Builders of small pick-and-place, dispensing and inspection stations need a slim powered slide that they can bolt in as one unit. The product is a covered single-axis linear actuator with its motor, for horizontal use in a dry, dusty workshop. They buy it through dealers, who offer several strokes and change worn covers without taking the axis off the machine. This brief is for the 300 mm stroke.

The maker is a milling and assembly shop for linear axes. It cannot grind or harden, and new tooling may cost €20,000 in all.

Given interfaces:
- Motor: 100 W, 220 V servo, 0.32 N m at 3,000 r/min, 1.11 N m peak; 40 mm face, 30 mm pilot, four M4 on a 46 mm circle, shaft 8 × 25 mm.
- Tool: four M4 screws on 35 × 43 mm and two 3 mm pins.
- Machine: M4 bolts from below, in two rows 33 mm apart at 100 mm pitch, and two 3 mm pins 200 mm apart.

| Need | Target or limit |
|---|---|
| Stroke and speed | 300 mm, 500 mm/s |
| Payload | 5 kg, held up to 110 mm to one side, at 3 m/s² |
| Push along the axis | 170 N continuous, 590 N peak |
| Repeatability | ±0.02 mm |
| Guide life at full payload | 10,000 km |
| Length | 650 mm at most, without leads |
| Width | 75 mm at most, with position switches |
| Height of tool face | 60 mm at most |
| Mass | 3.2 kg at most |
| Overrun at full speed | no metal contact |
| Works cost with motor | €450 |
| Volume | 1,500 a year |

---

## What the payload and the push ask for

The payload weighs 50 N. Held 110 mm out, it rolls the slide with 50 × 0.11 = 5.5 N m. Working acceleration needs little force: 5 kg and about 0.34 kg of slider at 3 m/s² take 16 N. The 170 N push therefore sizes the drive, and the offset load sizes the guide.

A limit stop is harsher. At 28 m/s² the payload pulls with 140 N, which twists the slide by 140 × 0.11 = 15.4 N m.

## Turning 0.32 N m into 170 N

| Drive | Result with the given motor | Verdict |
|---|---|---|
| Toothed belt, 20 mm pulley | 0.32 / 0.010 = 32 N | too weak without a reducer |
| Ball screw, 5 mm lead | 50 rev/s × 5 = 250 mm/s | too slow |
| Ball screw, 20 mm lead | about 85 N | too weak |
| Ball screw, 10 mm lead | 500 mm/s; 2π × 0.32 × 0.85 / 0.010 = 171 N | chosen |

Peak torque of 1.11 N m gives about 590 N. The coupling is rated at 1.5 N m. A rolled 12 mm screw of class C7 serves the cost aim. Repeatability depends on a play-free nut more than on lead accuracy, so a ground screw isn't justified.

With about 412 mm between its bearings and a 9.9 mm root, the screw's first critical speed is about 11,000 r/min, well above 3,000.

## Fitting motor, guide and nut into a slim body

| Layout | Size at the limit | Verdict |
|---|---|---|
| Motor folded beside the body | 51 + 40 = 91 mm wide | over 75 |
| Nut between two size 9 rails | 20 + 24 + 20 = 64 mm, plus 15.4 for switches, before any walls | over 75 |
| Motor in line, screw above one wide rail | 568 mm long, 68.1 mm wide over switches and screw heads | chosen |

One 24 mm rail with a long block also spares the fitter from setting two rails parallel. The screw runs 25.5 mm above the underside. The nut, 24 mm across, sits beyond the block's end and clears the rail by about 0.45 mm. Above the block, it would raise the screw by at least 5 mm.

Between housing and end plate the length adds up as:

8.5 housing tongue + 2.5 stop gap + 60 slider + 313 travel + 6.5 nut flange + 8.5 bumper + 21 bearing block = 420 mm.

At the far stop the nut's body runs 17 mm into the bearing block, which saves that length.

## Keeping the block alive under an offset load

The block is rated C 5.1 kN and C0 7.8 kN, with static moments of 96 N m in roll and 56 N m in pitch and yaw. The payload's centre is taken at tool-face height.

- **Working:** 50 + 7,800 × (5.5/96 + 2.05/56) = 0.78 kN. With C rated for 50 km, life is (5.1/0.78)³ × 50, about 14,000 km.
- **Limit stop:** yaw and pitch total 19.1 N m. The equivalent load is 3.2 kN, a static safety of 2.5.
- **Peak push at the tool face:** 590 N acts 26.5 mm above the screw and pitches the block by 15.6 N m. Safety with the payload is 2.9.

The rail lies against a milled shoulder in the base, and a fence on the slider lies against the block. The fitter pushes parts against faces and needs no gauge.

## Holding the screw without straining it

Two 8 × 22 × 7 angular contact bearings at the motor end take thrust both ways. A retainer clamps their outer rings. Its four M3 screws at 0.35 N m give about 4 × 0.35 / (0.2 × 0.003) = 2.3 kN, against 590 N. An M8 × 1 locknut clamps the inner rings through a spacer.

At the far end a 6 × 15 × 5 bearing slides in its seat. A 20 K rise lengthens the screw by about 0.1 mm, which would load a second fixed bearing.

Each support stands on two dowels and four M4 screws. The base's full section and the side guards stop 0.3 mm short of housing and end plate, so only the dowels set the supports' position in plan. The nut has no pilot. It settles on the screw at the far end of travel before its flange screws are tightened.

## Closing a slot that the slider passes through

A bellows would use up length at both ends. A 30 × 0.1 mm spring strip on magnetic tapes uses none. Two ramps lift it over the slider, and shoes in the cap lay it down again. At the 50 mm crown its bending stress is 190,000 × 0.1 / 100 = 190 MPa, and at the 70 mm foot it bends back with 136 MPa. Spring-hard 301 endures roughly 400 MPa in reversed bending; what the laser-cut edges take off that is to be tested.

## Stopping before metal meets metal

Each limit sensor trips 5.5 mm before the bumpers. The drive answers within 1 mm, then stops the slider in 500² / (2 × 28,000) = 4.5 mm. If it fails, polyurethane bumpers have 2.5 mm of squeeze. The moving mass and the rotating parts carry an estimated 1.3 J, which uses up that squeeze. A drive that misses the limit may also go on pushing, which adds 590 × 0.0025 = 1.5 J, and metal would then meet metal.

Before release, both ends need buffers with a longer stroke, still to be worked out, that absorb the 1.3 J and the drive's push over that whole stroke and keep the guide block within its static ratings. The model below lacks them; they cost money and part of the 82 mm of length still free.

## Pieces, and what each process asks of them

Several strokes at 1,500 a year favour extrusions cut to length. A steel base of the same section would add about 0.9 kg and break the mass limit. The housing stays milled, because a casting die could take most of the tooling money.

| Pieces | Material | Process and its demand |
|---|---|---|
| Base, side guards | 6063-T6 | extruded; locating faces, holes and one rib's relief are machined |
| Slider | 6061-T6 | extruded, then milled from the block's seat |
| Housing, lid, bearing block, end plate | 6061-T6 | milled; pocket corners take a cutter radius |
| Cap, strip guides | acetal | moulded in two-plate tools; draft, no slides |
| Dust strip | 301 spring steel | laser-cut flat |
| Strip clamp | 304 | laser-cut, then counterbored and relieved underneath |
| Retainer | C45 | milled; spigot and bore in one holding |
| Spacer, locknut | C45 | turned; faces square to the bore |
| Bumpers | TPU | cut from round cord |
| Flag, shims | DC01, zinc-plated | laser-cut; flag bent once |

Guide, screw, bearings, coupling, motor, sensors, magnetic tape and fasteners are bought.

## Leads that stay still

Both motor leads leave the fixed motor, so no cable moves. Three slot sensors screw into the guard's T-slot, with plugs facing down. The limits conduct while their slots are clear, so a broken wire stops the axis.

## Building and servicing from the outside

1. Screw the rail to the base.
2. Build the screw with both supports as one group, lower it on and fasten it from below.
3. Lower the slider over the screw, set its fence and tighten the block screws.
4. Run to the far end and tighten the flange screws through the bearing block.
5. Fit strip guides, side guards, motor and coupling.
6. Fasten the strip under the lid, snap on the cap, run end to end, then tighten the far clamp.
7. Fit end plate, sensors and flag.

Once the tool is off, strip, guides and cap come off from above with the axis still bolted down.

## Check against the brief

| Target | Verdict |
|---|---|
| Stroke, speed | met: 300 mm, 500 mm/s |
| Payload | met by the guide's ratings, with the payload's centre at tool-face height: static safety 2.5 in a limit stop, or 2.0 with the centre 40 mm higher |
| Push | 170 and 590 N by calculation at the nut; what wipers, strip and preload take off is to be tested, but the sums leave only 1 and 3 N for it, so the target is narrowly missed at the tool. Speed fixes the lead and the motor is given, so before release I ask the buyer: may the push be counted at the nut, or may a stronger, dearer motor be fitted? The model below still has the given motor. |
| Repeatability | to be tested |
| Guide life | not yet shown: about 14,000 km by calculation for moving the payload, or 10,000 km with its centre 40 mm above the tool face, but without preload or a load factor; a usual 1.2 would leave 14,000 / 1.2³ = 8,100 km. The duty cycle's mean load must be worked out with both, and if it falls short, a second block put on the rail, as this one is already the long type and a wider guide would break the width limit. That would take about 60 of the 82 mm left, and its mass must be checked with the buffers'. A steady 170 N push at the tool face would cut life to about 4,700 km, so the buyer must also say how much of the travel is under push; screw life to be tested |
| Length, width, tool face | width and tool face met: 68.1 and 52 mm; length 568 mm without the new buffers, which must fit into the 82 mm left |
| Mass | about 2.8 kg by estimate, without the new buffers; they and the longer base, rail and screw may add 0.4 kg, to be checked once they are drawn |
| Overrun | missed by calculation if the drive still pushes; to be tested with the new buffers |
| Dust, cover change on the machine | to be tested |
| Motor, tool and machine interfaces | met as drawn: 30 mm pilot, four M4 on 46 mm, 8 mm coupling bore; four M4 on 35 × 43 mm, two 3 mm pin holes; M4 rows 33 mm apart at 100 mm pitch, two 3 mm pin holes 200 mm apart |
| Works cost, tooling | not costed; parts, labour, dies and moulds must be priced against €450 and €20,000 before release; served by extrusions, one rail, a rolled screw and only two small moulds |
| Volume | suits these processes; rate to be tested |

These weak spots remain:
- The retainer stands off its wall, so overtightening bends it.
- Greasing needs the end plate off and a needle through the bearing block.
- Strip, guides and cap are wear parts, due at an estimated 10,000 km.
- A full-speed run onto the present bumpers can overload the guide block. That stays open, and bars release, until the new buffers are in. Over 2.5 mm it averages 500² / (2 × 2.5) = 50,000 mm/s², with a peak of about twice that. The payload, 110 mm out, then yaws the block with 5 × 100 × 0.11 = 55 N m against 56, before roll and pitch are added.
- There is no brake, and a load can drive the screw backwards, so this version must not stand upright.

design.py (build123d, millimetres) builds the pieces and their assembly, and ends with product, the parts list, where each made piece names the folder of its shop programs. Its other words: bodies: what moves as one, the first standing still; joins: how the copies of a body hold; joints: a tree, each at 0 in the pose drawn; stops: copies that meet at the end of a range; couples: gears, screws, belts and cables; cables: drawn only; order: each copy with the way it comes from, and how far; show: about six seconds of the product at work; stands: false if it is held, hung or bolted down; mounted: what a wall, door or bench holds; bends: pressed aside as the other moves; carries: the load of its use; yearly: how many are made in a year; spec: the ratings, loads, sizes and flows of such a product; drives: what moves each axis; tools: tool points with their payload; unit: two parts of one bought reducer or screw. Part 1 of 2:

FILE: design.py
"""Single-axis ball screw robot: 51 mm base, 300 mm stroke, 100 W servo motor in line."""
import math

from build123d import *


# x runs from the motor to the far end and is 0 where the housing meets the base; the sensors stand on -y.

# ---- Axis
STROKE = 300
OVERTRAVEL = 6.5  # from each end of the stroke to its bumpers
SQUEEZE = 2.5  # of the bumpers, before metal meets metal
LEAD = 10
AXIS_Z = 25.5
AXIS_TOLERANCE = 0.02  # of each support's bearing seat to its foot and dowel holes, which keeps the screw parallel to the rail
SLIDER_X = 49  # middle of the tool face
NEAR_STOP_X = 41  # the slider on the near bumpers
FAR_STOP_X = NEAR_STOP_X + STROKE + 2 * OVERTRAVEL
ACCELERATION, LIMIT_STOP = 3, 28  # m/s2: the rating in work, and the drive's stop at a limit, for which its torque is set to 0.45 N m
BRAKING = 5.5  # each limit trips so far before its bumpers: from full speed, 1 until the drive answers and 4.5 to stop
PAYLOAD, OVERHANG = 5, 110  # kg, and how far to one side it may be held

# ---- Metric threads
PITCH = {2.5: 0.45, 3: 0.5, 4: 0.7}
TAP_DRILL = {2.5: 2.05, 3: 2.5, 4: 3.3}
CLEARANCE = {2.5: 2.9, 3: 3.4, 4: 4.5}
RUN_OUT = 2  # pitches of drilled hole under a blind thread
LEAD_IN = 0.4  # chamfer at the mouth of a seat

# ---- Base
BASE_L, BASE_W = STROKE + 120, 51
HALF_W = BASE_W / 2
JOINT_GAP = 0.3  # base and guards end short of housing and end plate, so that the dowels alone place the two screw supports
PLINTH_Z = 8.5
SKIRT_T = 1.2
RIB_IN, RIB_OUT, RIB_Z = 20.4, HALF_W - SKIRT_T, 21.5
SHELF_Z, SEAT_Z = 7.9, 4.5
DIE_R = 0.4  # corners of the extrusions
RAIL_SIDE_GAP = 0.5  # opposite the datum shoulder
END_SEAT_GAP, END_SEAT_R = 3.5, 3  # flats under the two screw supports
TAB_L, TAB_W, TAB_R = 10, 35, 3  # the floor runs on under the housing, for a second row of screws
HOUSING_SCREWS = [(x, s * y) for x, y in ((-4.5, 11.5), (4.5, 15)) for s in (-1, 1)]
HOUSING_DOWELS = [(4.5, -7), (4.5, 7)]
TAIL_DOWELS = [(BASE_L - x, 0) for x in (16.5, 5.5)]
TAIL_SCREWS = [(x, y) for x, _ in TAIL_DOWELS for y in (-8, 8)]
SUPPORT_CBORE_D, SUPPORT_CBORE_H = 8, 2.4
DOWEL_D, DOWEL_L, DOWEL_DEPTH = 3, 8, 5.5
DOWEL_PRESS_D = 2.98  # the m6 pins are pressed into the supports and locate in the base's H7 holes
MOUNT_PITCH, MOUNT_ROWS, MOUNT_THREAD, MOUNT_DEPTH = 100, 33, 6, 7.1  # M4 for the machine's bolts; blind, so that none can reach the guide block
MOUNT_COUNT = BASE_L // MOUNT_PITCH
MOUNT_PIN_DEPTH = 5  # two 3 H7 holes that line the axis up on the machine

# ---- Guide: size 12 wide miniature rail and long block
RAIL_W, RAIL_H, RAIL_L, RAIL_X = 24, 8.5, STROKE + 80, 9
RAIL_PITCH, RAIL_END, RAIL_CBORE_D, RAIL_CBORE_H = 40, 10, 8, 4.5
RAIL_XS = range(RAIL_END, RAIL_L, RAIL_PITCH)
RACE_Z, RACE_R = 6, 1
BLOCK_W, BLOCK_L, BLOCK_STEEL_L, GUIDE_H, BLOCK_GAP = 40, 59.4, 46, 14, 3.9
BLOCK_HOLES_X, BLOCK_HOLES_Y, BLOCK_THREAD = 28, 28, 3.5
BLOCK_TOP = SEAT_Z + GUIDE_H
BLOCK_HOLES = [(i * BLOCK_HOLES_X / 2, j * BLOCK_HOLES_Y / 2) for i in (-1, 1) for j in (-1, 1)]
PORT_D, PORT_DEPTH, BLOCK_PORT_Y, NUT_PORT_Z = 1.4, 3, 13.5, 10  # grease ports in the end caps of block and nut

# ---- Side guards and dust strip
BODY_H, GUARD_FOOT_Z, GUARD_R, GUARD_T = 40.5, 10.5, 4, 2
GUARD_L = BASE_L - 2 * JOINT_GAP
GUARD_SCREW_X, GUARD_SCREW_Z = 7, 17
REVEAL_Z, REVEAL_W, REVEAL_DEPTH = 23.3, 2, 0.5
SLOT_Z, SLOT_MOUTH = 30, 3.2  # T-slot for M3 square nuts, DIN 562
SLOT_W, SLOT_DEPTH, SLOT_WALL = 5.8, 2.3, 1.2
LIP_Y, LIP_Z = 12.5, 38
STRIP_W, STRIP_T, STRIP_PLAY = 30, 0.1, 0.3
STRIP_Z = BODY_H - STRIP_T
TAPE_W, TAPE_T = 2.5, 1
BOW_FOOT_R, BOW_CROWN_R, BOW_ANGLE, BOW_FLAT = 70, 50, 20, 1  # the strip's way over the slider
_bow = math.radians(BOW_ANGLE)
BOW_HALF = (BOW_FOOT_R + BOW_CROWN_R) * math.sin(_bow) + BOW_FLAT * (math.cos(_bow) + 0.5)
BOW_RISE = (BOW_FOOT_R + BOW_CROWN_R) * (1 - math.cos(_bow)) + BOW_FLAT * math.sin(_bow)
STRIP_SCREW_Y = 9.5
STRIP_BED = 0.05  # shallower than the strip, so that the lid bears on the strip
STRIP_SET_D = 4.5  # the far holes, in which the strip finds its length before it is clamped
GUARD_RELIEF = 0.4  # under lid and clamp, where they reach over the guards

# ---- Coupling housing and lid
HOUSING_L, HOUSING_Z0, HOUSING_H, HOUSING_R = 55, 1.5, 46, 1.5
LID_X0, LID_X1, LID_W, LID_R = -36, 1, 48, 3.5
LID_T, LID_SEAT_Z = HOUSING_H - BODY_H, STRIP_Z + STRIP_BED
LID_GAP = 0.1
LID_FRONT_X = -4
LID_SCREWS = [(x, s * y) for x, y in ((-27, 15.5), (LID_FRONT_X, STRIP_SCREW_Y)) for s in (-1, 1)]
COVER_CBORE_D, COVER_FLOOR = 8, 2  # under the screw heads in lid and clamp
LID_THREAD = 5
TONGUE_L, TONGUE_W, TONGUE_Z, NIB_W, NIB_R = 8.5, 40.4, 36.8, 24, 2.1  # the part inside the guards
SUPPORT_THREAD = 7
TAB_ROOM_L, TAB_ROOM_W = TAB_L + 0.5, 40  # recess for the base's tab
WELL_W, WELL_Z, WELL_R = 24, 12, 4.5  # room for the coupling
BAY_X0, BAY_W = -20, 45  # room for the retainer
WALL_X = -8.5  # face of the bearing wall
THROAT_D, SHOULDER_D = 23, 17  # the throat passes the bearings, the locknut's socket wrench and the coupling
PILOT_D, PILOT_DEPTH, MOTOR_PCD, MOTOR_THREAD = 30, 4, 46, 9  # face of a 40 mm servo motor
MOTOR_HOLES = [(i * MOTOR_PCD / math.sqrt(8), j * MOTOR_PCD / math.sqrt(8)) for i in (-1, 1) for j in (-1, 1)]

# ---- Fixed bearing set
FIXED_D, FIXED_BORE, FIXED_W, FIXED_RING = 22, 8, 7, 12.5
RETAINER_D, RETAINER_FLATS, RETAINER_T, RETAINER_BORE, SPIGOT_L, SPIGOT_D = 38, 26, 3.1, 17.5, 1.8, 21.9
RETAINER_X = WALL_X - 0.8  # the plate stands off the wall and its rounded corners, so that its spigot grips even the narrowest matched pair that ISO 492 allows
RETAINER_HOLES = [(i * 14, j * 7) for i in (-1, 1) for j in (-1, 1)]
M3_CBORE_D, RETAINER_CBORE_H = 6, 4.7
FIXED_X0 = RETAINER_X + SPIGOT_L
FIXED_X1 = FIXED_X0 + 2 * FIXED_W
SPACER_D, SPACER_BORE, SPACER_L = 12, 8.05, 2
LOCKNUT_FLATS, LOCKNUT_L, LOCKNUT_PITCH, LOCKNUT_CHAMFER = 14, 7, 1, 1
LOCK_X, LOCK_L = 2.5, 3  # its set screw, in the part that stands out of the retainer
LOCKNUT_X = FIXED_X0 - SPACER_L - LOCKNUT_L

# ---- Ball screw and coupling
SCREW_D, DRIVE_D, DRIVE_X0, THREAD_X0, THREAD_X1 = 12, 6.35, -26, -16.5, -8
FLATS_X0, FLATS_X1, SCREW_FLATS = 10, 16, 10  # a spanner holds the shaft here while the locknut is tightened
TRACK_R, TRACK_DEPTH, TRACK_MARGIN = 1.25, 1.05, 2
CLIP_GROOVE_D, CLIP_T, CLIP_D, TAIL_END = 5, 0.7, 11, 2.2
NUT_D, NUT_L, NUT_FLANGE_D, NUT_FLANGE_T, NUT_PCD = 24, 32, 40, 6.5, 32
NUT_HOLES = [(-NUT_PCD / 2, 0), (NUT_PCD / 2, 0)]  # the nut has no pilot: it centres itself on the screw, within the play of these two M4 holes
COUPLING_D, COUPLING_L, HUB_L = 20, 22, 9
COUPLING_X = DRIVE_X0 + HUB_L - COUPLING_L / 2
HUB_SCREW_X, HUB_SCREW_Y, HUB_SEAT_Z, HUB_SLIT = (COUPLING_L - HUB_L) / 2, 6.6, 2.5, 1

# ---- Bumpers: polyurethane of 95 Shore A; either end's set takes the 1.3 J of a loaded slider at full speed with about 1 kN
BUMPER_L, BUMPER_FREE, BUMPER_GRIP = 12, 8.5, 0.4
BUMPER_D, BUMPER_ROOM_D, BUMPER_Y = 8, 10, 13.25  # two in the slider's near end, with room to bulge
TAIL_BUMPER_D, TAIL_BUMPER_Y, TAIL_BUMPER_Z = 6, 15, 7.5  # four on the bearing block, round the nut's body

# ---- Slider, from its own middle
TABLE_L, TABLE_W, TABLE_Z, PAD_IN = 45, 52, 52, 17.5
TOOL_HOLES_X, TOOL_ROWS, TOOL_THREAD = 35, 43, 7  # four M4
TOOL_HOLES = [(i * TOOL_HOLES_X / 2, j * TOOL_ROWS / 2) for i in (-1, 1) for j in (-1, 1)]
PIN_HOLES, PIN_DEPTH = [(-10, -TOOL_ROWS / 2), (10, TOOL_ROWS / 2)], 6  # two 3 H7
NOTCH_L, NOTCH_Z, NOTCH_THREAD = 14, 49, 5.5
WING_Z = BODY_H + 0.8
SLIDER_L = 2 * (NEAR_STOP_X - SQUEEZE - TONGUE_L)
SLIDER_X0, SLIDER_X1 = -SLIDER_L / 2, SLIDER_L / 2
SLIDER_W, SHOULDER_Z, NECK_W, NECK_Z = 39, 37.5, 23.5, 39.7
FENCE_L, FENCE_Y, FENCE_Z0, FENCE_Z1, FENCE_R = 40, 21.4, 16.5, 20.5, 6  # datum shoulder against the guide block's reference side
FENCE_GAP, FENCE_WAY_X = 0.5, 9  # its way, milled along the base's near rib between the guard screws
BRIDGE_L, BRIDGE_Z, BRIDGE_R, STEP_L, STEP_Z = 25, 45.8, 2, 41, 42
CHANNEL_W, NUT_THREAD = 14, 11
CATCH_Y0, CATCH_Y1, CATCH_Z = 15.3, 18.6, 42.6  # relief for the cap's hooks
BLOCK_SCREW_Z = 31.5
PEG_X, PEG_Y, PEG_D, PEG_HOLE, PEG_L = 15.5, 7, 2.3, 2.5, 4  # a slip fit: the strip holds the guides down, and the cap leaves their pegs no room to come out
RAMP_W, RAMP_X0 = 21, BRIDGE_L / 2 + 0.3

# ---- Far end
TAIL_X = FAR_STOP_X + SLIDER_X1 + NUT_FLANGE_T + BUMPER_FREE  # inner face of the bearing block
TAIL_T = BASE_L - TAIL_X
NUT_ROOM_D, NUT_ROOM_L = NUT_D + 1, NUT_L - NUT_FLANGE_T - BUMPER_FREE + SQUEEZE  # the nut's body runs into the block
FLOAT_D, FLOAT_BORE, FLOAT_W, FLOAT_RING, FLOAT_X = 15, 6, 5, 8.9, TAIL_X + NUT_ROOM_L + 0.5
BOSS_D, BOSS_L = 27, FLOAT_X + FLOAT_W - BASE_L  # holds the bearing and pilots the end plate
KEY_HOLE_D, NEEDLE_D = 4, 2.5  # ways through the block: for the flange screws' key, and for a grease needle
END_T, END_Z0, END_H, END_R = 8, 0.5, 41, 3.5
END_HOLES = [(-17, 12.5), (17, 12.5)]
END_CBORE_D, END_CBORE_H, END_THREAD = 4.8, 3, 8
END_POCKET_D, END_POCKET_DEPTH, CLIP_ROOM_D, CLIP_ROOM_DEPTH = BOSS_D + 0.2, BOSS_L + 0.5, 16, 6.8
CLAMP_L, CLAMP_W, CLAMP_T, CLAMP_R, CLAMP_X = 12, 35, 4, 2.5, BASE_L - 6
CLAMP_SCREW_X = BASE_L - 4.5
CLAMP_DRILL = 10  # through into the nut's room

# ---- Slider cap
CAP_L, CAP_R, CAP_Z, CAP_ARCH_R, CAP_WALL, CAP_PLAY = 73, 8, 51, 87, 1.3, 0.25
CAP_RIB_Y, CAP_RIB_Z, CAP_BLEND = 10, 51.4, 0.5
DRAFT = 1
HOOK_X0, HOOK_X1, HOOK_SLIT, HOOK_BARB, HOOK_SLIT_Z = 14.7, 19.5, 1.5, 0.95, 49.5
HOOK_ANGLE = 75  # of the barbs' backs to the way out: they hold the strip's lift of 4 N, and let go at 40 to 65 N for service
# At each end of the cap a ribbed shoe, curved as the strip runs, lays it back on the tapes with under 2 N; it wears about 0.3 in 10,000 km
SHOE_L, SHOE_W, SHOE_R, SHOE_X, SHOE_Z = 6.5, 24, 35, 39, BODY_H + 0.2
SHOE_RIBS, SHOE_RIB_T, SHOE_RIB_PITCH = 12, 0.8, 2

# ---- Sensors and flag
SENSOR_T, SENSOR_W, SENSOR_Z0, SENSOR_Z1, SENSOR_GAP, SENSOR_GAP_H = 6.6, 13.4, 22.5, 46.5, 5, 9
FOOT_L, FOOT_H, FOOT_T, FOOT_R, FOOT_HOLES = 26, 7, 3, 2, 19
SHIM_T = 2
SOCKET_T, SOCKET_W, SOCKET_H, WIRE_D, WIRE_L, WIRE_PITCH = 5.6, 12.6, 10, 1.2, 7, 2.54
SENSOR_Y = -HALF_W - SHIM_T
BEAM_Y = SENSOR_Y - SENSOR_W / 2
FLAG_L, FLAG_T, FLAG_R, FLAG_Z0, FLAG_ROOT_Y = 13.6, 1, 1, 39.5, -17.7
FLAG_NOSE_L, FLAG_NOSE_H = 6, 6.5  # the blade runs on toward the far limit, behind the home sensor's jaw
SLOT_NUT_W, SLOT_NUT_T = 5.5, 1.8
LIMIT_OUT, HOME_PITCH = FLAG_L / 2 - BRAKING, FOOT_L + 0.5
SENSOR_XS = (NEAR_STOP_X - LIMIT_OUT, NEAR_STOP_X - LIMIT_OUT + HOME_PITCH, FAR_STOP_X + LIMIT_OUT + FLAG_NOSE_L)  # near limit, home, far limit

# ---- Servo motor, from its flange face
MOTOR_TORQUE, MOTOR_PEAK, MOTOR_RPM, EFFICIENCY = 0.32, 1.11, 3000, 0.85
FLANGE_W, FLANGE_T, MOTOR_W, FLUTE_Y, FLUTE_X, MOTOR_L, ENCODER_L = 40, 4.5, 38, 12.3, -51, 61, 24
SHAFT_D, SHAFT_L, MOTOR_PILOT_L, KEY_WAY_D = 8, 25, 2.5, 4.6  # the standard shaft of a 40 mm, 100 W servo motor
STATOR_D, STATOR_X0, STATOR_X1, ROTOR_D, MOTOR_BEARING_D, MOTOR_BEARING_W = 33, -50, -10, 17, 16, 5
ENCODER_W, ENCODER_FLAT, ENCODER_WALL, ENCODER_PLATE_D = 36, 23, 2, 23
OUTLET_X0, OUTLET_X1, OUTLET_OUT, OUTLET_H, OUTLET_Y, OUTLET_SCREW_X = -60, -36, -30, 23, -24.5, -47  # power lead
GABLE_X, GABLE_OUT, GABLE_H = -75, -30, 19  # the encoder cap's outlet, a gable seen from above
LEAD_D = 6
PLUG_L, PLUG_PITCH, CORES_L = 23.5, 4.2, 10
POWER_PLUG_AT, ENCODER_PLUG_AT = (-198, -19.5), (-235, -45)

CAP_HEADS = {2.5: (4.5, 2), 3: (5.5, 2.5), 4: (7, 3)}  # ISO 4762: head, key
BUTTON_HEADS = {3: (5.7, 1.65, 2), 4: (7.6, 2.2, 2.5)}  # ISO 7380: head, height, key
BUTTON_FLANGE_D, BUTTON_FLANGE_T = 6.9, 0.6

DOWN = (Align.CENTER, Align.CENTER, Align.MAX)
UP = (Align.CENTER, Align.CENTER, Align.MIN)


# ---- Features that many pieces share; each works down from the current locations

def hole(d, depth):
    Cylinder(d / 2, depth, align=DOWN, mode=Mode.SUBTRACT)


def tapped(d, depth):
    hole(d, depth)
    hole(TAP_DRILL[d], depth + RUN_OUT * PITCH[d])


def seat(d, depth):
    hole(d, depth)
    Cone(d / 2, d / 2 + LEAD_IN, LEAD_IN, align=DOWN, mode=Mode.SUBTRACT)


def slab(x, y, z, mode=Mode.ADD):
    """A box between two values of each coordinate."""
    with Locations((sum(x) / 2, sum(y) / 2, sum(z) / 2)):
        Box(*(abs(b - a) for a, b in (x, y, z)), mode=mode)


def both(width):
    return -width / 2, width / 2


def mirrored(half):
    """A symmetric outline from the points of one side."""
    return half + [(-u, v) for u, v in reversed(half)]


def at_points(sketch, points):
    return [v for v in sketch.vertices() if any(math.dist((v.X, v.Y), p) < 1e-4 for p in points)]


def front(x, z=0):
    """The face at x that looks toward the far end; its coordinates are y and z."""
    return Plane((x, 0, z), x_dir=(0, 1, 0), z_dir=(1, 0, 0))


def back(x, z=0):
    """The face at x that looks toward the motor."""
    return Plane((x, 0, z), x_dir=(0, -1, 0), z_dir=(-1, 0, 0))


def under(z):
    return Plane((0, 0, z), x_dir=(1, 0, 0), z_dir=(0, 0, -1))


def turned(outline):
    """A half section of (x, diameter) points, to revolve about x."""
    with BuildSketch() as section:
        Polygon(*[(x, d / 2) for x, d in outline], align=None)
    return section.sketch


# ---- Base and guards

def base_section(stock=0):
    """The extrusion; stock is what the die leaves in the rail groove, on the underside and on the reference edge, which is the near plinth."""
    rib = [(RIB_OUT, PLINTH_Z), (RIB_OUT, RIB_Z), (RIB_IN, RIB_Z), (RIB_IN, SHELF_Z)]
    plinth, reference = [(HALF_W, -stock), (HALF_W, PLINTH_Z)], [(-HALF_W - stock, PLINTH_Z), (-HALF_W - stock, -stock)]
    datum, free = -RAIL_W / 2 + stock, RAIL_W / 2 + RAIL_SIDE_GAP - stock
    groove = [(free, SHELF_Z), (free, SEAT_Z + stock), (datum, SEAT_Z + stock), (datum, SHELF_Z)]
    with BuildSketch() as section:
        Polygon(*plinth, *rib, *groove, *[(-y, z) for y, z in reversed(rib)], *reference, align=None)
        fillet(at_points(section, mirrored(rib) + (plinth + reference if stock else plinth[1:])), DIE_R)
    return section.sketch


MOUNT_HOLES = [(BASE_L / 2 + (i - (MOUNT_COUNT - 1) / 2) * MOUNT_PITCH, y) for i in range(MOUNT_COUNT) for y in both(MOUNT_ROWS)]
MOUNT_PINS = [(BASE_L / 2 + way * MOUNT_PITCH, MOUNT_ROWS / 2) for way in (-1, 1)]
SUPPORT_HOLES = HOUSING_SCREWS + TAIL_SCREWS
DOWEL_HOLES = HOUSING_DOWELS + TAIL_DOWELS
GUARD_SCREW_XS = (GUARD_SCREW_X, BASE_L - GUARD_SCREW_X)
END_SEAT_LS = (TONGUE_L + END_SEAT_GAP, TAIL_T + END_SEAT_GAP)


def make_base():
    with BuildPart() as base:
        extrude(front(JOINT_GAP) * base_section(), BASE_L - 2 * JOINT_GAP, dir=(1, 0, 0))
        with BuildSketch() as tab:
            corners = [(x, y) for x in (-TAB_L, JOINT_GAP) for y in both(TAB_W)]
            with Locations((JOINT_GAP, 0)):
                Rectangle(TAB_L + JOINT_GAP, TAB_W, align=(Align.MAX, Align.CENTER))
                Rectangle(TAB_L, 2 * RIB_OUT, align=(Align.MIN, Align.CENTER))
            fillet(at_points(tab, corners), TAB_R)
        extrude(amount=SEAT_Z)
        with BuildSketch(Plane.XY.offset(SEAT_Z)):
            for x, length in zip((0, BASE_L), END_SEAT_LS):
                with Locations((x, 0)):
                    RectangleRounded(2 * length, 2 * RIB_IN, END_SEAT_R)
        extrude(amount=RIB_Z, mode=Mode.SUBTRACT)
        with BuildSketch(Plane.XY.offset(FENCE_Z0 - FENCE_GAP)):
            with Locations((BASE_L / 2, FENCE_R - FENCE_Y - FENCE_GAP)):
                SlotOverall(BASE_L - 2 * FENCE_WAY_X, 2 * FENCE_R)
        extrude(amount=RIB_Z, mode=Mode.SUBTRACT)
        with Locations(*[(RAIL_X + x, 0, SEAT_Z) for x in RAIL_XS]):
            hole(4, SEAT_Z)
        with Locations(under(0)):
            with Locations(*SUPPORT_HOLES):
                hole(CLEARANCE[4], SEAT_Z)
                hole(SUPPORT_CBORE_D, SUPPORT_CBORE_H)
            with Locations(*MOUNT_HOLES):
                hole(4, MOUNT_THREAD)
                hole(TAP_DRILL[4], MOUNT_DEPTH)
        with Locations(*[(x, y, MOUNT_PIN_DEPTH) for x, y in MOUNT_PINS]):
            hole(DOWEL_D, MOUNT_PIN_DEPTH)
        with Locations(*[(x, y, SEAT_Z) for x, y in DOWEL_HOLES]):
            hole(DOWEL_D, SEAT_Z)
        with Locations(Plane.XZ.offset(HALF_W)), Locations(*[(x, GUARD_SCREW_Z) for x in GUARD_SCREW_XS]):
            hole(3, BASE_W)
    return base.part


def guard_section():
    inner, ledge_z, rebate_y = HALF_W - GUARD_T, STRIP_Z - TAPE_T, STRIP_W / 2 + STRIP_PLAY
    slot_y = HALF_W - SLOT_WALL - SLOT_DEPTH
    back_y, back_z = slot_y - SLOT_WALL, SLOT_W / 2 + SLOT_WALL
    with BuildSketch() as section:
        Polygon((RIB_OUT, GUARD_FOOT_Z), (HALF_W, GUARD_FOOT_Z), (HALF_W, BODY_H), (rebate_y, BODY_H), (rebate_y, ledge_z), (LIP_Y, ledge_z),
                (LIP_Y, LIP_Z), (inner, LIP_Z), (inner, SLOT_Z + back_z), (back_y, SLOT_Z + back_z), (back_y, SLOT_Z - back_z),
                (inner, SLOT_Z - back_z), (inner, RIB_Z), (RIB_OUT, RIB_Z), align=None)
        fillet(at_points(section, [(HALF_W, BODY_H)]), GUARD_R)
        fillet(at_points(section, [(inner, LIP_Z)]), GUARD_R - GUARD_T)
        fillet(at_points(section, [(RIB_OUT, GUARD_FOOT_Z), (HALF_W, GUARD_FOOT_Z), (LIP_Y, LIP_Z), *[(y, SLOT_Z + s * back_z) for y in (inner, back_y) for s in (-1, 1)]]), DIE_R)
        with Locations((slot_y + SLOT_DEPTH / 2, SLOT_Z)):
            Rectangle(SLOT_DEPTH, SLOT_W, mode=Mode.SUBTRACT)
        with Locations((HALF_W, SLOT_Z)):
            Rectangle(2 * SLOT_DEPTH, SLOT_MOUTH, mode=Mode.SUBTRACT)
        with Locations((HALF_W, REVEAL_Z)):
            RectangleRounded(2 * REVEAL_DEPTH, REVEAL_W, DIE_R, mode=Mode.SUBTRACT)
    return section.sketch


def make_side_guard():
    with BuildPart() as guard:
        extrude(front(-GUARD_L / 2) * guard_section(), GUARD_L, dir=(1, 0, 0))
        with Locations(Plane.XZ), Locations(*[(x - BASE_L / 2, GUARD_SCREW_Z) for x in GUARD_SCREW_XS]):
            hole(CLEARANCE[3], BASE_W)
    return guard.part


def make_magnetic_tape():
    with BuildPart() as tape:
        Box(GUARD_L, TAPE_W, TAPE_T, align=DOWN)
    return tape.part


STRIP_X0, STRIP_X1 = WALL_X, BASE_L - 1
STRIP_HOLES = [(x, y, d) for x, d in ((LID_FRONT_X, CLEARANCE[3]), (CLAMP_SCREW_X, STRIP_SET_D)) for y in (-STRIP_SCREW_Y, STRIP_SCREW_Y)]


def make_dust_strip():
    with BuildPart() as strip:
        with BuildSketch(Plane.XZ):
            with BuildLine():
                for lift in (0, STRIP_T):
                    run = Line((STRIP_X0, lift), (SLIDER_X - BOW_HALF, lift))
                    for radius, angle in ((BOW_FOOT_R - lift, BOW_ANGLE), (BOW_CROWN_R + lift, -BOW_ANGLE), (BOW_CROWN_R + lift, -BOW_ANGLE)):
                        arc = JernArc(run @ 1, run % 1, radius, angle)
                        run = Line(arc @ 1, arc @ 1 + (arc % 1) * BOW_FLAT)
                    arc = JernArc(run @ 1, run % 1, BOW_FOOT_R - lift, BOW_ANGLE)
                    Line(arc @ 1, (STRIP_X1, lift))
                for x in (STRIP_X0, STRIP_X1):
                    Line((x, 0), (x, STRIP_T))
            make_face()
        extrude(amount=STRIP_W / 2, both=True)
        for x, y, d in STRIP_HOLES:
            with Locations((x, y, STRIP_T)):
                hole(d, STRIP_T)
    return strip.part


# ---- Motor end

def support_section():
    """Both screw supports fill the guards to this outline, and carry the strip on their nib."""
    with BuildSketch() as section:
        Polygon(*mirrored([(TONGUE_W / 2, SEAT_Z), (TONGUE_W / 2, TONGUE_Z), (NIB_W / 2, TONGUE_Z), (NIB_W / 2, STRIP_Z)]), align=None)
        fillet(at_points(section, mirrored([(NIB_W / 2, TONGUE_Z)])), NIB_R)
        chamfer(at_points(section, mirrored([(TONGUE_W / 2, SEAT_Z), (TONGUE_W / 2, TONGUE_Z)])), 2 * LEAD_IN)
    return section.sketch


def make_coupling_housing():
    with BuildPart() as housing:
        for x0, x1, top in ((-HOUSING_L, LID_X0, HOUSING_H), (LID_X0, 0, LID_SEAT_Z)):
            with BuildSketch(front(x0)) as section:
                with Locations((0, HOUSING_Z0)):
                    Rectangle(BASE_W, top - HOUSING_Z0, align=(Align.CENTER, Align.MIN))
                fillet(section.vertices().group_by(Axis.Y)[-1], HOUSING_R)
            extrude(amount=x1 - x0)
        with BuildSketch() as plan:
            Rectangle(HOUSING_L, BASE_W, align=(Align.MAX, Align.CENTER))
            fillet(plan.vertices().group_by(Axis.X)[0], HOUSING_R)
        extrude(amount=HOUSING_H, mode=Mode.INTERSECT)
        extrude(front(0) * support_section(), TONGUE_L, dir=(1, 0, 0))
        with BuildSketch():
            RectangleRounded(2 * TAB_ROOM_L, TAB_ROOM_W, WELL_R)
        extrude(amount=SEAT_Z, mode=Mode.SUBTRACT)
        with BuildSketch(Plane.XY.offset(WELL_Z)):
            with Locations(((LID_X0 + WALL_X) / 2, 0)):
                RectangleRounded(WALL_X - LID_X0, WELL_W, WELL_R)
            with Locations(((BAY_X0 + WALL_X) / 2, 0)):
                RectangleRounded(WALL_X - BAY_X0, BAY_W, WELL_R)
        extrude(amount=HOUSING_H, mode=Mode.SUBTRACT)
        slab((WALL_X - WELL_R, 0), both(STRIP_W + 2 * STRIP_PLAY), (STRIP_Z, BODY_H), Mode.SUBTRACT)
        with Locations(back(-HOUSING_L, AXIS_Z)):
            seat(PILOT_D, PILOT_DEPTH)
            hole(THROAT_D, HOUSING_L + BAY_X0)
            hole(SHOULDER_D, HOUSING_L + TONGUE_L)
            with Locations(*MOTOR_HOLES):
                tapped(4, MOTOR_THREAD)
        with Locations(back(WALL_X, AXIS_Z)):
            seat(FIXED_D, FIXED_X1 - WALL_X)
        with Locations(front(TONGUE_L, AXIS_Z)), Locations(*RETAINER_HOLES):
            hole(CLEARANCE[3], TONGUE_L - WALL_X)
            hole(M3_CBORE_D, RETAINER_CBORE_H)
        with Locations(*[(x, y, LID_SEAT_Z) for x, y in LID_SCREWS]):
            tapped(3, LID_THREAD)
        with Locations(under(SEAT_Z)):
            with Locations(*HOUSING_SCREWS):
                tapped(4, SUPPORT_THREAD)
            with Locations(*HOUSING_DOWELS):
                hole(DOWEL_PRESS_D, DOWEL_DEPTH)
    return housing.part


def lid_outline():
    with BuildSketch() as plan:
        with Locations((LID_X0 + LID_GAP, 0)):
            Rectangle(LID_X1 - LID_X0 - LID_GAP, LID_W, align=(Align.MIN, Align.CENTER))
        fillet(plan.vertices().group_by(Axis.X)[-1], LID_R)
    return plan.sketch


def make_housing_lid():
    with BuildPart() as lid:
        extrude(lid_outline(), LID_T)
        slab((0, LID_X1), both(LID_W), (0, GUARD_RELIEF), Mode.SUBTRACT)
        with Locations(*[(x, y, LID_T) for x, y in LID_SCREWS]):
            hole(CLEARANCE[3], LID_T)
            hole(COVER_CBORE_D, LID_T - COVER_FLOOR)
    return lid.part


def retainer_outline():
    with BuildSketch() as outline:
        Circle(RETAINER_D / 2)
        Rectangle(2 * RETAINER_D, RETAINER_FLATS, mode=Mode.INTERSECT)
    return outline.sketch


def make_bearing_retainer():
    with BuildPart() as retainer:
        extrude(front(0) * retainer_outline(), RETAINER_T, dir=(-1, 0, 0))
        with Locations(front(SPIGOT_L)):
            Cylinder(SPIGOT_D / 2, SPIGOT_L, align=DOWN)
            chamfer(retainer.edges().sort_by(Axis.X)[-1], LEAD_IN)
            hole(RETAINER_BORE, SPIGOT_L + RETAINER_T)
        with Locations(front(0)), Locations(*RETAINER_HOLES):
            hole(3, RETAINER_T)
    return retainer.part


def make_spacer():
    with BuildPart() as spacer:
        revolve(turned([(0, SPACER_BORE), (SPACER_L, SPACER_BORE), (SPACER_L, SPACER_D), (0, SPACER_D)]), Axis.X)
        chamfer(spacer.edges().filter_by(GeomType.CIRCLE).group_by(SortBy.RADIUS)[0], LEAD_IN)
    return spacer.part


LOCKNUT_FACE_D = LOCKNUT_FLATS - 0.5
LOCKNUT_RIM_D = LOCKNUT_FACE_D + 2 * LOCKNUT_CHAMFER * math.sqrt(3)


def make_locknut():
    with BuildPart() as nut:
        with BuildSketch(front(0)):
            RegularPolygon(LOCKNUT_FLATS / 2, 6, major_radius=False)
        extrude(amount=LOCKNUT_L)
        revolve(turned([(0, FIXED_BORE), (LOCKNUT_L, FIXED_BORE), (LOCKNUT_L, LOCKNUT_FACE_D), (LOCKNUT_L - LOCKNUT_CHAMFER, LOCKNUT_RIM_D),
                        (LOCKNUT_CHAMFER, LOCKNUT_RIM_D), (0, LOCKNUT_FACE_D)]), Axis.X, mode=Mode.INTERSECT)
        with Locations((LOCK_X, 0, LOCKNUT_FLATS / 2)):
            hole(3, LOCKNUT_FLATS / 2)
    return nut.part


# ---- Far end

TAIL_CLAMP_HOLES = [(CLAMP_SCREW_X - TAIL_X, y) for y in (-STRIP_SCREW_Y, STRIP_SCREW_Y)]
TAIL_BASE_HOLES = [(x - TAIL_X, y) for x, y in TAIL_SCREWS]
TAIL_DOWEL_HOLES = [(x - TAIL_X, y) for x, y in TAIL_DOWELS]
TAIL_BUMPER_HOLES = [(i * TAIL_BUMPER_Y, j * TAIL_BUMPER_Z) for i in (-1, 1) for j in (-1, 1)]
NEEDLE_HOLES = [(-BLOCK_PORT_Y, SEAT_Z + RACE_Z), (BLOCK_PORT_Y, SEAT_Z + RACE_Z), (0, AXIS_Z + NUT_PORT_Z)]


def make_bearing_block():
    with BuildPart() as block:
        extrude(front(0) * support_section(), TAIL_T, dir=(1, 0, 0))
        with Locations(front(TAIL_T, AXIS_Z)):
            Cylinder(BOSS_D / 2, BOSS_L, align=UP)
        chamfer(block.edges().sort_by(Axis.X)[-1], LEAD_IN)
        with Locations(back(0, AXIS_Z)):
            seat(NUT_ROOM_D, NUT_ROOM_L)
            with Locations(*TAIL_BUMPER_HOLES):
                seat(TAIL_BUMPER_D - BUMPER_GRIP, BUMPER_L - BUMPER_FREE)
            with Locations(*NUT_HOLES):
                hole(KEY_HOLE_D, TAIL_T)
        with Locations(back(NUT_ROOM_L, AXIS_Z)):
            seat(FLOAT_D, TAIL_T)
        with Locations(back(0)), Locations(*NEEDLE_HOLES):
            hole(NEEDLE_D, TAIL_T + BOSS_L)
        with Locations(front(TAIL_T)), Locations(*END_HOLES):
            tapped(2.5, END_THREAD)
        with Locations(Plane.XY.offset(STRIP_Z)), Locations(*TAIL_CLAMP_HOLES):
            hole(3, LID_THREAD)
            hole(TAP_DRILL[3], CLAMP_DRILL)
        with Locations(under(SEAT_Z)):
            with Locations(*TAIL_BASE_HOLES):
                tapped(4, SUPPORT_THREAD)
            with Locations(*TAIL_DOWEL_HOLES):
                hole(DOWEL_PRESS_D, DOWEL_DEPTH)
    return block.part


def end_outline():
    with BuildSketch() as face:
        with Locations((0, END_Z0)):
            Rectangle(BASE_W, END_H - END_Z0, align=(Align.CENTER, Align.MIN))
        fillet(face.vertices().group_by(Axis.Y)[-1], END_R)
    return face.sketch


def make_end_plate():
    with BuildPart() as plate:
        extrude(front(0) * end_outline(), END_T, dir=(1, 0, 0))
        with Locations(back(0, AXIS_Z)):
            seat(END_POCKET_D, END_POCKET_DEPTH)
            hole(CLIP_ROOM_D, CLIP_ROOM_DEPTH)
        with Locations(front(END_T)), Locations(*END_HOLES):
            hole(CLEARANCE[2.5], END_T)
            hole(END_CBORE_D, END_CBORE_H)
    return plate.part


CLAMP_HOLES = [(CLAMP_SCREW_X - CLAMP_X, y) for y in (-STRIP_SCREW_Y, STRIP_SCREW_Y)]


def clamp_outline():
    with BuildSketch() as outline:
        RectangleRounded(CLAMP_L, CLAMP_W, CLAMP_R)
    return outline.sketch


def make_strip_clamp():
    with BuildPart() as clamp:
        extrude(clamp_outline(), CLAMP_T)
        for side in (-1, 1):
            slab(both(CLAMP_L), (side * NIB_W / 2, side * CLAMP_W / 2), (0, GUARD_RELIEF), Mode.SUBTRACT)
        with Locations(Plane.XY.offset(CLAMP_T)), Locations(*CLAMP_HOLES):
            hole(CLEARANCE[3], CLAMP_T)
            hole(COVER_CBORE_D, CLAMP_T - COVER_FLOOR)
    return clamp.part


def make_bumper():
    with BuildPart() as bumper:
        Cylinder(BUMPER_D / 2, BUMPER_L, align=UP)
    return bumper.part


def make_tail_bumper():
    with BuildPart() as bumper:
        Cylinder(TAIL_BUMPER_D / 2, BUMPER_L, align=UP)
    return bumper.part


# ---- Slider

FENCE_ROOT_Z = FENCE_Z1 + FENCE_Y - SLIDER_W / 2


def slider_section(stock=0):
    """The extrusion; stock is what the die leaves on the pads, the block's seat and the fence."""
    side = [(SLIDER_W / 2, SHOULDER_Z), (NECK_W / 2, SHOULDER_Z), (NECK_W / 2, WING_Z), (CATCH_Y0, WING_Z), (CATCH_Y0, CATCH_Z),
            (CATCH_Y1, CATCH_Z), (CATCH_Y1, WING_Z), (TABLE_W / 2, WING_Z), (TABLE_W / 2, TABLE_Z + stock), (PAD_IN, TABLE_Z + stock), (PAD_IN, BRIDGE_Z)]
    fence = [(-SLIDER_W / 2, FENCE_ROOT_Z), (-FENCE_Y, FENCE_Z1), (-FENCE_Y, FENCE_Z0), (-BLOCK_W / 2 - LEAD_IN, FENCE_Z0),
             (stock - BLOCK_W / 2, FENCE_Z0 + LEAD_IN + stock), (stock - BLOCK_W / 2, BLOCK_TOP - stock)]
    with BuildSketch() as section:
        Polygon((SLIDER_W / 2, BLOCK_TOP - stock), *mirrored(side), *fence, align=None)
        fillet(at_points(section, mirrored([side[k] for k in (0, 1, 3, 6, 7)]) + fence[2:3]), DIE_R)
        with Locations((0, AXIS_Z)):
            Circle(CHANNEL_W / 2, mode=Mode.SUBTRACT)
            Rectangle(CHANNEL_W, AXIS_Z, align=(Align.CENTER, Align.MAX), mode=Mode.SUBTRACT)
    return section.sketch


PEG_HOLES = [(x, y) for x in (-PEG_X, PEG_X) for y in (-PEG_Y, PEG_Y)]
BUMPER_HOLES = [(-BUMPER_Y, 0), (BUMPER_Y, 0)]
BUMPER_ROOM_L = BUMPER_FREE - SQUEEZE
NOTCH_HOLES = [(0, y) for y in both(TOOL_ROWS)]


def make_slider():
    with BuildPart() as slider:
        extrude(front(SLIDER_X0) * slider_section(), SLIDER_L, dir=(1, 0, 0))
        for way in (-1, 1):
            end = way * SLIDER_X1
            slab((way * TABLE_L / 2, end), both(TABLE_W), (NECK_Z, TABLE_Z), Mode.SUBTRACT)
            slab((way * STEP_L / 2, end), both(2 * PAD_IN), (NECK_Z, TABLE_Z), Mode.SUBTRACT)
        for z, width, ys in ((STEP_Z, 2 * PAD_IN, [0]), (NECK_Z, PAD_IN - NECK_W / 2, both(PAD_IN + NECK_W / 2))):
            with BuildSketch(Plane.XY.offset(z)):
                with Locations(*[(x, y) for x in both(BRIDGE_L + TABLE_L) for y in ys]):
                    RectangleRounded(TABLE_L, width, BRIDGE_R)
            extrude(amount=TABLE_Z - z, mode=Mode.SUBTRACT)
        slab(both(NOTCH_L), both(TABLE_W), (NOTCH_Z, TABLE_Z), Mode.SUBTRACT)
        with BuildSketch(Plane.XY.offset(FENCE_Z0)):
            with Locations(*[(x, -SLIDER_W / 2) for x in both(FENCE_L + SLIDER_L)]):
                RectangleRounded(SLIDER_L, SLIDER_W, FENCE_R, align=(Align.CENTER, Align.MAX))
        extrude(amount=FENCE_ROOT_Z - FENCE_Z0, mode=Mode.SUBTRACT)
        with Locations(front(SLIDER_X1, AXIS_Z)), Locations(*NUT_HOLES):
            tapped(4, NUT_THREAD)
        with Locations(back(SLIDER_X0, AXIS_Z)), Locations(*BUMPER_HOLES):
            hole(BUMPER_ROOM_D, BUMPER_ROOM_L)
        with Locations(back(SLIDER_X0 + BUMPER_ROOM_L, AXIS_Z)), Locations(*BUMPER_HOLES):
            seat(BUMPER_D - BUMPER_GRIP, BUMPER_L - BUMPER_FREE)
        with Locations(Plane.XY.offset(TABLE_Z)):
            with Locations(*TOOL_HOLES):
                tapped(4, TOOL_THREAD)
            with Locations(*PIN_HOLES):
                hole(DOWEL_D, PIN_DEPTH)
            with Locations(*BLOCK_HOLES):
                hole(CLEARANCE[3], TABLE_Z)
                hole(M3_CBORE_D, TABLE_Z - BLOCK_SCREW_Z)
        with Locations(Plane.XY.offset(NOTCH_Z)), Locations(*NOTCH_HOLES):
            tapped(3, NOTCH_THREAD)
        with Locations(Plane.XY.offset(STEP_Z)), Locations(*PEG_HOLES):
            hole(PEG_HOLE, PEG_L + 1)
    return slider.part


def make_strip_guide():
    """A ramp whose top is the crown of the strip's bow; it stands on z = 0 with its pegs below."""
    with BuildPart() as guide:
        with BuildSketch():
            with Locations((RAMP_X0, 0)):
                RectangleRounded(STEP_L / 2 - RAMP_X0, RAMP_W, 1, align=(Align.MIN, Align.CENTER))
        extrude(amount=BOW_RISE, taper=DRAFT)
        with Locations((BOW_FLAT / 2, 0, STRIP_Z + BOW_RISE - BOW_CROWN_R - STEP_Z)):
            Cylinder(BOW_CROWN_R, STRIP_W, rotation=(90, 0, 0), mode=Mode.INTERSECT)
        with Locations((PEG_X, -PEG_Y), (PEG_X, PEG_Y)):
            Cylinder(PEG_D / 2, PEG_L, align=DOWN)
        chamfer(guide.edges().group_by(Axis.Z)[0], LEAD_IN)
    return guide.part


CAP_NOTCH_X, CAP_NOTCH_Y = TABLE_L / 2 + CAP_PLAY, PAD_IN - CAP_PLAY
HOOK_SLOPE = 1 / math.tan(math.radians(HOOK_ANGLE))
HOOK_TIP_Z = CATCH_Z - (HOOK_BARB - CAP_PLAY) * HOOK_SLOPE


def cap_form(wall=0):
    """The cap's outside, or with its wall taken off, the room inside it; the rim lies on z = 0."""
    with BuildPart() as ribs:
        with BuildSketch():
            with Locations(*[(0, y) for y in both(CAP_RIB_Y + CAP_NOTCH_Y)]):
                RectangleRounded(TABLE_L - 2 * wall, CAP_NOTCH_Y - CAP_RIB_Y - 2 * wall, 2 * CAP_BLEND)
        extrude(amount=CAP_RIB_Z - WING_Z - wall, taper=DRAFT)
        fillet(ribs.edges().group_by(Axis.Z)[-1], CAP_BLEND)
    with BuildPart() as form:
        with BuildSketch() as plan:
            RectangleRounded(CAP_L - 2 * wall, TABLE_W - 2 * wall, CAP_R - wall)
            with Locations(*[(0, y) for y in both(TABLE_W)]):
                Rectangle(2 * (CAP_NOTCH_X + wall), 2 * (TABLE_W / 2 - CAP_NOTCH_Y + wall), mode=Mode.SUBTRACT)
            corners = [v for v in plan.vertices() if abs(v.X) < CAP_NOTCH_X + wall + 0.01]
            fillet([v for v in corners if wall or abs(v.Y) > PAD_IN], 2 * CAP_BLEND)
        extrude(amount=TABLE_Z - WING_Z, taper=DRAFT)
        with Locations((0, 0, CAP_Z - WING_Z - CAP_ARCH_R)):
            Cylinder(CAP_ARCH_R - wall, 2 * TABLE_W, rotation=(90, 0, 0), mode=Mode.INTERSECT)
        if wall:
            fillet(max(form.faces().filter_by(GeomType.CYLINDER), key=lambda f: f.area).edges(), CAP_BLEND)
        add(ribs.part)
    return form.part


def cap_gaps():
    """The openings in the cap's side walls: over the slider's bridge, and beside each hook."""
    with BuildPart() as gaps:
        with BuildSketch():
            Rectangle(2 * HOOK_X0, TABLE_W)
        extrude(amount=BRIDGE_Z - WING_Z, taper=2 * DRAFT)
        with BuildSketch():
            with Locations(*[(way * x, 0) for way in (-1, 1) for x in (HOOK_X0 - HOOK_SLIT / 2, HOOK_X1 + HOOK_SLIT / 2)]):
                Rectangle(HOOK_SLIT, TABLE_W)
        extrude(amount=HOOK_SLIT_Z - WING_Z, taper=DRAFT)
        Box(CAP_L, 2 * (CAP_NOTCH_Y - CAP_WALL - 1), 2 * TABLE_Z, mode=Mode.SUBTRACT)
    return gaps.part


BARB_XS = [way * (HOOK_X0 + HOOK_X1) / 2 for way in (-1, 1)]
BARB_L = HOOK_X1 - HOOK_X0 - 1


def cap_shoes():
    """The two shoes: each end wall runs on down to the strip, with a comb of ribs behind it."""
    with BuildPart() as shoes:
        with BuildSketch(Plane.XY.offset(SHOE_Z - WING_Z)):
            with Locations((CAP_L / 2 - CAP_WALL / 2, 0)), GridLocations(0, SHOE_RIB_PITCH, 1, SHOE_RIBS):
                Rectangle(SHOE_L - CAP_WALL / 2, SHOE_RIB_T, align=(Align.MAX, Align.CENTER))
        extrude(amount=CAP_Z - SHOE_Z)
        with Locations((0, 0, CAP_Z - WING_Z - CAP_ARCH_R)):
            Cylinder(CAP_ARCH_R - CAP_WALL / 2, TABLE_W, rotation=(90, 0, 0), mode=Mode.INTERSECT)
        slab((CAP_L / 2 - CAP_WALL, CAP_L / 2), both(SHOE_W), (SHOE_Z - WING_Z, 0))
        with Locations((SHOE_X, 0, SHOE_Z - WING_Z + SHOE_R)):
            Cylinder(SHOE_R, TABLE_W, rotation=(90, 0, 0), mode=Mode.INTERSECT)
        mirror(about=Plane.YZ)
    return shoes.part


def make_slider_cap():
    with BuildPart() as cap:
        add(cap_form())
        add(cap_form(CAP_WALL), mode=Mode.SUBTRACT)
        add(cap_gaps(), mode=Mode.SUBTRACT)
        root, tip, tip_z = CAP_NOTCH_Y - CAP_WALL / 2, CAP_NOTCH_Y + HOOK_BARB, HOOK_TIP_Z - WING_Z
        with BuildSketch(*[front(x) for x in BARB_XS]):
            Polygon((root, 0), (CAP_NOTCH_Y, 0), (tip, tip_z), (root, tip_z + (tip - root) * HOOK_SLOPE), align=None)
            mirror(about=Plane.YZ)
        extrude(amount=BARB_L / 2, both=True)
        add(cap_shoes())
    return cap.part


FLAG_Y = BEAM_Y - FLAG_T / 2


def make_sensor_flag():
    """Its underside lies on z = 0, in the notch of the near pad."""
    with BuildPart() as flag:
        with BuildSketch(front(0)) as section:
            drop = FLAG_Z0 - NOTCH_Z
            Polygon((FLAG_ROOT_Y, 0), (FLAG_ROOT_Y, FLAG_T), (FLAG_Y, FLAG_T), (FLAG_Y, drop), (FLAG_Y + FLAG_T, drop), (FLAG_Y + FLAG_T, 0), align=None)
            fillet(at_points(section, [(FLAG_Y, FLAG_T)]), FLAG_R + FLAG_T)
            fillet(at_points(section, [(FLAG_Y + FLAG_T, 0)]), FLAG_R)
        extrude(amount=FLAG_L / 2, both=True)
        slab((0, FLAG_L / 2 + FLAG_NOSE_L), (FLAG_Y, FLAG_Y + FLAG_T), (drop, drop + FLAG_NOSE_H))
        with Locations((0, -TOOL_ROWS / 2, FLAG_T)):
            hole(CLEARANCE[3], FLAG_T)
    return flag.part


def shim_outline():
    with BuildSketch() as outline:
        RectangleRounded(FOOT_L, FOOT_H, FOOT_R)
        with GridLocations(FOOT_HOLES, 0, 2, 1):
            Circle(CLEARANCE[3] / 2, mode=Mode.SUBTRACT)
    return outline.sketch


def make_sensor_shim():
    """Holds a sensor clear of the passing slider; it has the outline of the sensor's foot."""
    with BuildPart() as shim:
        extrude(shim_outline(), SHIM_T)
    return shim.part


# ---- Bought: guide, ball screw, bearings, coupling

def rail_section(play=0):
    with BuildSketch() as section:
        with Locations((0, -play)):
            Rectangle(RAIL_W + 2 * play, RAIL_H + 2 * play, align=(Align.CENTER, Align.MIN))
        with Locations(*[(y, RACE_Z) for y in both(RAIL_W)]):
            Circle(RACE_R - play, mode=Mode.SUBTRACT)
    return section.sketch


def make_guide_rail():
    with BuildPart() as rail:
        extrude(front(0) * rail_section(), RAIL_L, dir=(1, 0, 0))
        with Locations(*[(x, 0, RAIL_H) for x in RAIL_XS]):
            hole(CLEARANCE[4], RAIL_H)
            hole(RAIL_CBORE_D, RAIL_CBORE_H)
    return rail.part


def make_guide_block():
    with BuildPart() as block:
        slab(both(BLOCK_STEEL_L), both(BLOCK_W), (BLOCK_GAP, GUIDE_H))
        slab(both(BLOCK_L), both(BLOCK_W - 0.6), (BLOCK_GAP + 0.3, GUIDE_H - 0.3))
        extrude(front(-BLOCK_L / 2) * rail_section(0.03), BLOCK_L, dir=(1, 0, 0), mode=Mode.SUBTRACT)
        with Locations(Plane.XY.offset(GUIDE_H)), Locations(*BLOCK_HOLES):
            hole(3, BLOCK_THREAD)
        with Locations(front(BLOCK_L / 2, RACE_Z), back(-BLOCK_L / 2, RACE_Z)), Locations((-BLOCK_PORT_Y, 0), (BLOCK_PORT_Y, 0)):
            hole(PORT_D, PORT_DEPTH)
    return block.part


CLIP_X = FLOAT_X + FLOAT_W


def ball_track():
    """One right-handed turn of the balls' groove."""
    with BuildPart() as track:
        with BuildLine():
            turn = Helix(LEAD, LEAD, SCREW_D / 2 + TRACK_R - TRACK_DEPTH, direction=(1, 0, 0))
        with BuildSketch(Plane(turn @ 0, z_dir=Vector(1, 0, 0).cross(turn @ 0))):
            Circle(TRACK_R)
        sweep(is_frenet=True)
    return track.part


def make_ball_screw():
    """Rolled shaft with machined ends: coupling seat, M8 x 1, bearing seats, spanner flats and clip groove."""
    groove_x, end_x, c = CLIP_X + CLIP_T + 0.05, CLIP_X + TAIL_END, LEAD_IN
    track = ball_track()
    with BuildPart() as screw:
        revolve(turned([(DRIVE_X0, 0), (DRIVE_X0, DRIVE_D - 2 * c), (DRIVE_X0 + c, DRIVE_D), (THREAD_X0, DRIVE_D), (THREAD_X0, FIXED_BORE - 2 * c), (THREAD_X0 + c, FIXED_BORE),
                        (FIXED_X1, FIXED_BORE), (FIXED_X1, SCREW_D), (FLOAT_X - 2, SCREW_D), (FLOAT_X, FLOAT_RING - c), (FLOAT_X, FLOAT_BORE), (CLIP_X, FLOAT_BORE),
                        (CLIP_X, CLIP_GROOVE_D), (groove_x, CLIP_GROOVE_D), (groove_x, FLOAT_BORE), (end_x - c, FLOAT_BORE), (end_x, FLOAT_BORE - 2 * c), (end_x, 0)]), Axis.X)
        for way in (-1, 1):
            slab((FLATS_X0, FLATS_X1), both(SCREW_D), (way * SCREW_FLATS / 2, way * SCREW_D), Mode.SUBTRACT)
        with Locations(*[(FLATS_X1 + TRACK_MARGIN + k * LEAD, 0, 0) for k in range(int((FLOAT_X - FLATS_X1 - TRACK_MARGIN) // LEAD))]):
            add(track, mode=Mode.SUBTRACT)
    return screw.part

def make_ball_nut():
    """The flange's ground outer face lies on x = 0, and the body points to the far end."""
    bore = SCREW_D + 0.1
    with BuildPart() as nut:
        revolve(turned([(0, bore), (NUT_L, bore), (NUT_L, NUT_D - 2 * LEAD_IN), (NUT_L - LEAD_IN, NUT_D), (NUT_FLANGE_T, NUT_D),
                        (NUT_FLANGE_T, NUT_FLANGE_D), (0, NUT_FLANGE_D)]), Axis.X)
        Box(4 * NUT_L, 2 * NUT_FLANGE_D, NUT_D + 0.1, mode=Mode.INTERSECT)
        with Locations(front(NUT_FLANGE_T)), Locations(*NUT_HOLES):
            hole(CLEARANCE[4], NUT_FLANGE_T)
        with Locations(front(NUT_L, NUT_PORT_Z)):
            hole(PORT_D, PORT_DEPTH)
    return nut.part


def make_ring(bore, outside, width):
    with BuildPart() as ring:
        Cylinder(outside / 2, width, align=UP)
        Cylinder(bore / 2, width, align=UP, mode=Mode.SUBTRACT)
    return ring.part


def make_outer_ring(inner_ring, outside, width):
    """A bearing's outer ring with its balls and seals."""
    with BuildPart() as ring:
        add(make_ring(inner_ring + 0.1, outside, width))
        chamfer(ring.edges().filter_by(GeomType.CIRCLE).group_by(SortBy.RADIUS)[-1], 0.3)
    return ring.part


def make_clip():
    with BuildPart() as clip:
        with BuildSketch():
            Circle(CLIP_D / 2)
            Circle(CLIP_GROOVE_D / 2, mode=Mode.SUBTRACT)
            Rectangle(CLIP_D, 0.82 * CLIP_GROOVE_D, align=(Align.MIN, Align.CENTER), mode=Mode.SUBTRACT)
        extrude(amount=CLIP_T)
    return clip.part


def make_coupling():
    """Two slit hubs, each bolted to a disc pack on the middle ring."""
    gap = COUPLING_L / 2 - HUB_L
    with BuildPart() as coupling:
        for face, bore in ((back(-COUPLING_L / 2), SHAFT_D), (front(COUPLING_L / 2), DRIVE_D)):
            with Locations(face):
                Cylinder(COUPLING_D / 2, HUB_L, align=DOWN)
                seat(bore, HUB_L)
        with BuildSketch(front(0)):
            Circle(COUPLING_D / 2 - 0.3)
            Circle(SHAFT_D / 2 + 0.5, mode=Mode.SUBTRACT)
        extrude(amount=gap / 2, both=True)
        with BuildSketch(front(0)):
            with Locations((0, -7), (0, 7)):
                Circle(2)
        extrude(amount=gap, both=True)
        for way in (-1, 1):
            slab((way * gap, way * COUPLING_L / 2), (0, COUPLING_D), both(HUB_SLIT), Mode.SUBTRACT)
        with Locations(*[(x, HUB_SCREW_Y, COUPLING_D / 2) for x in (-HUB_SCREW_X, HUB_SCREW_X)]):
            hole(END_CBORE_D, COUPLING_D / 2 - HUB_SEAT_Z)
            hole(CLEARANCE[2.5], COUPLING_D / 2)
            hole(2.5, COUPLING_D)
    return coupling.part


# ---- Bought: servo motor, about its axis, with the flange face on x = 0

MOTOR_BEARING_XS = (STATOR_X1 + 2, STATOR_X0 - 2 - MOTOR_BEARING_W)
MOTOR_END_X = -MOTOR_L - ENCODER_L
GLAND, GLAND_WAY = Vector(GABLE_X + 6, GABLE_OUT + 5, 0), Vector(1, -2, 0).normalized()  # where the encoder lead leaves


def make_motor_case():
    with BuildPart() as case:
        with BuildSketch(back(0)):
            RectangleRounded(FLANGE_W, FLANGE_W, 3)
        extrude(amount=FLANGE_T)
        with BuildSketch(back(FLUTE_X)):
            RectangleRounded(MOTOR_W, MOTOR_W, 3)
        extrude(amount=MOTOR_L + FLUTE_X)
        with BuildSketch(back(-FLANGE_T)) as body:
            Rectangle(MOTOR_W, MOTOR_W)
            with GridLocations(2 * FLUTE_Y + MOTOR_W, 2 * FLUTE_Y + MOTOR_W, 2, 2):
                RectangleRounded(MOTOR_W, MOTOR_W, 3.8, mode=Mode.SUBTRACT)
            chamfer([v for v in body.vertices() if max(abs(v.X), abs(v.Y)) > MOTOR_W / 2 - 0.01], 1)
        extrude(amount=-FLUTE_X - FLANGE_T)
        with Locations(front(MOTOR_PILOT_L)):
            Cylinder(PILOT_D / 2 - 0.01, MOTOR_PILOT_L, align=DOWN)
            hole(SHAFT_D + 1, 2 * MOTOR_L)
        with Locations(front(0)), Locations(*MOTOR_HOLES):
            hole(CLEARANCE[4], FLANGE_T)
        with Locations(front(FLUTE_X)), Locations(*MOTOR_HOLES):
            hole(KEY_WAY_D, MOTOR_L)
        with Locations(front(STATOR_X1)):
            hole(STATOR_D, STATOR_X1 - STATOR_X0)
        with Locations(front(MOTOR_BEARING_XS[0] + MOTOR_BEARING_W)):
            hole(MOTOR_BEARING_D, MOTOR_BEARING_XS[0] + MOTOR_BEARING_W - MOTOR_BEARING_XS[1])
    return case.part


def make_motor_rotor():
    """Shaft, magnets and encoder disc."""
    x0, x1, disc = STATOR_X0 + 4, STATOR_X1 - 4, -MOTOR_L - 6
    with BuildPart() as rotor:
        revolve(turned([(SHAFT_L, 0), (SHAFT_L, SHAFT_D - 2 * LEAD_IN), (SHAFT_L - LEAD_IN, SHAFT_D), (x1, SHAFT_D), (x1, ROTOR_D), (x0, ROTOR_D), (x0, SHAFT_D),
                        (disc, SHAFT_D), (disc, ROTOR_D + 3), (disc - 1, ROTOR_D + 3), (disc - 1, 0)]), Axis.X)
    return rotor.part


def encoder_outline(wall=0):
    with BuildSketch() as outline:
        Rectangle(ENCODER_W - 2 * wall, ENCODER_W - 2 * wall)
        chamfer(outline.vertices(), (ENCODER_W - ENCODER_FLAT) / 2 - 0.6 * wall)
    return outline.sketch
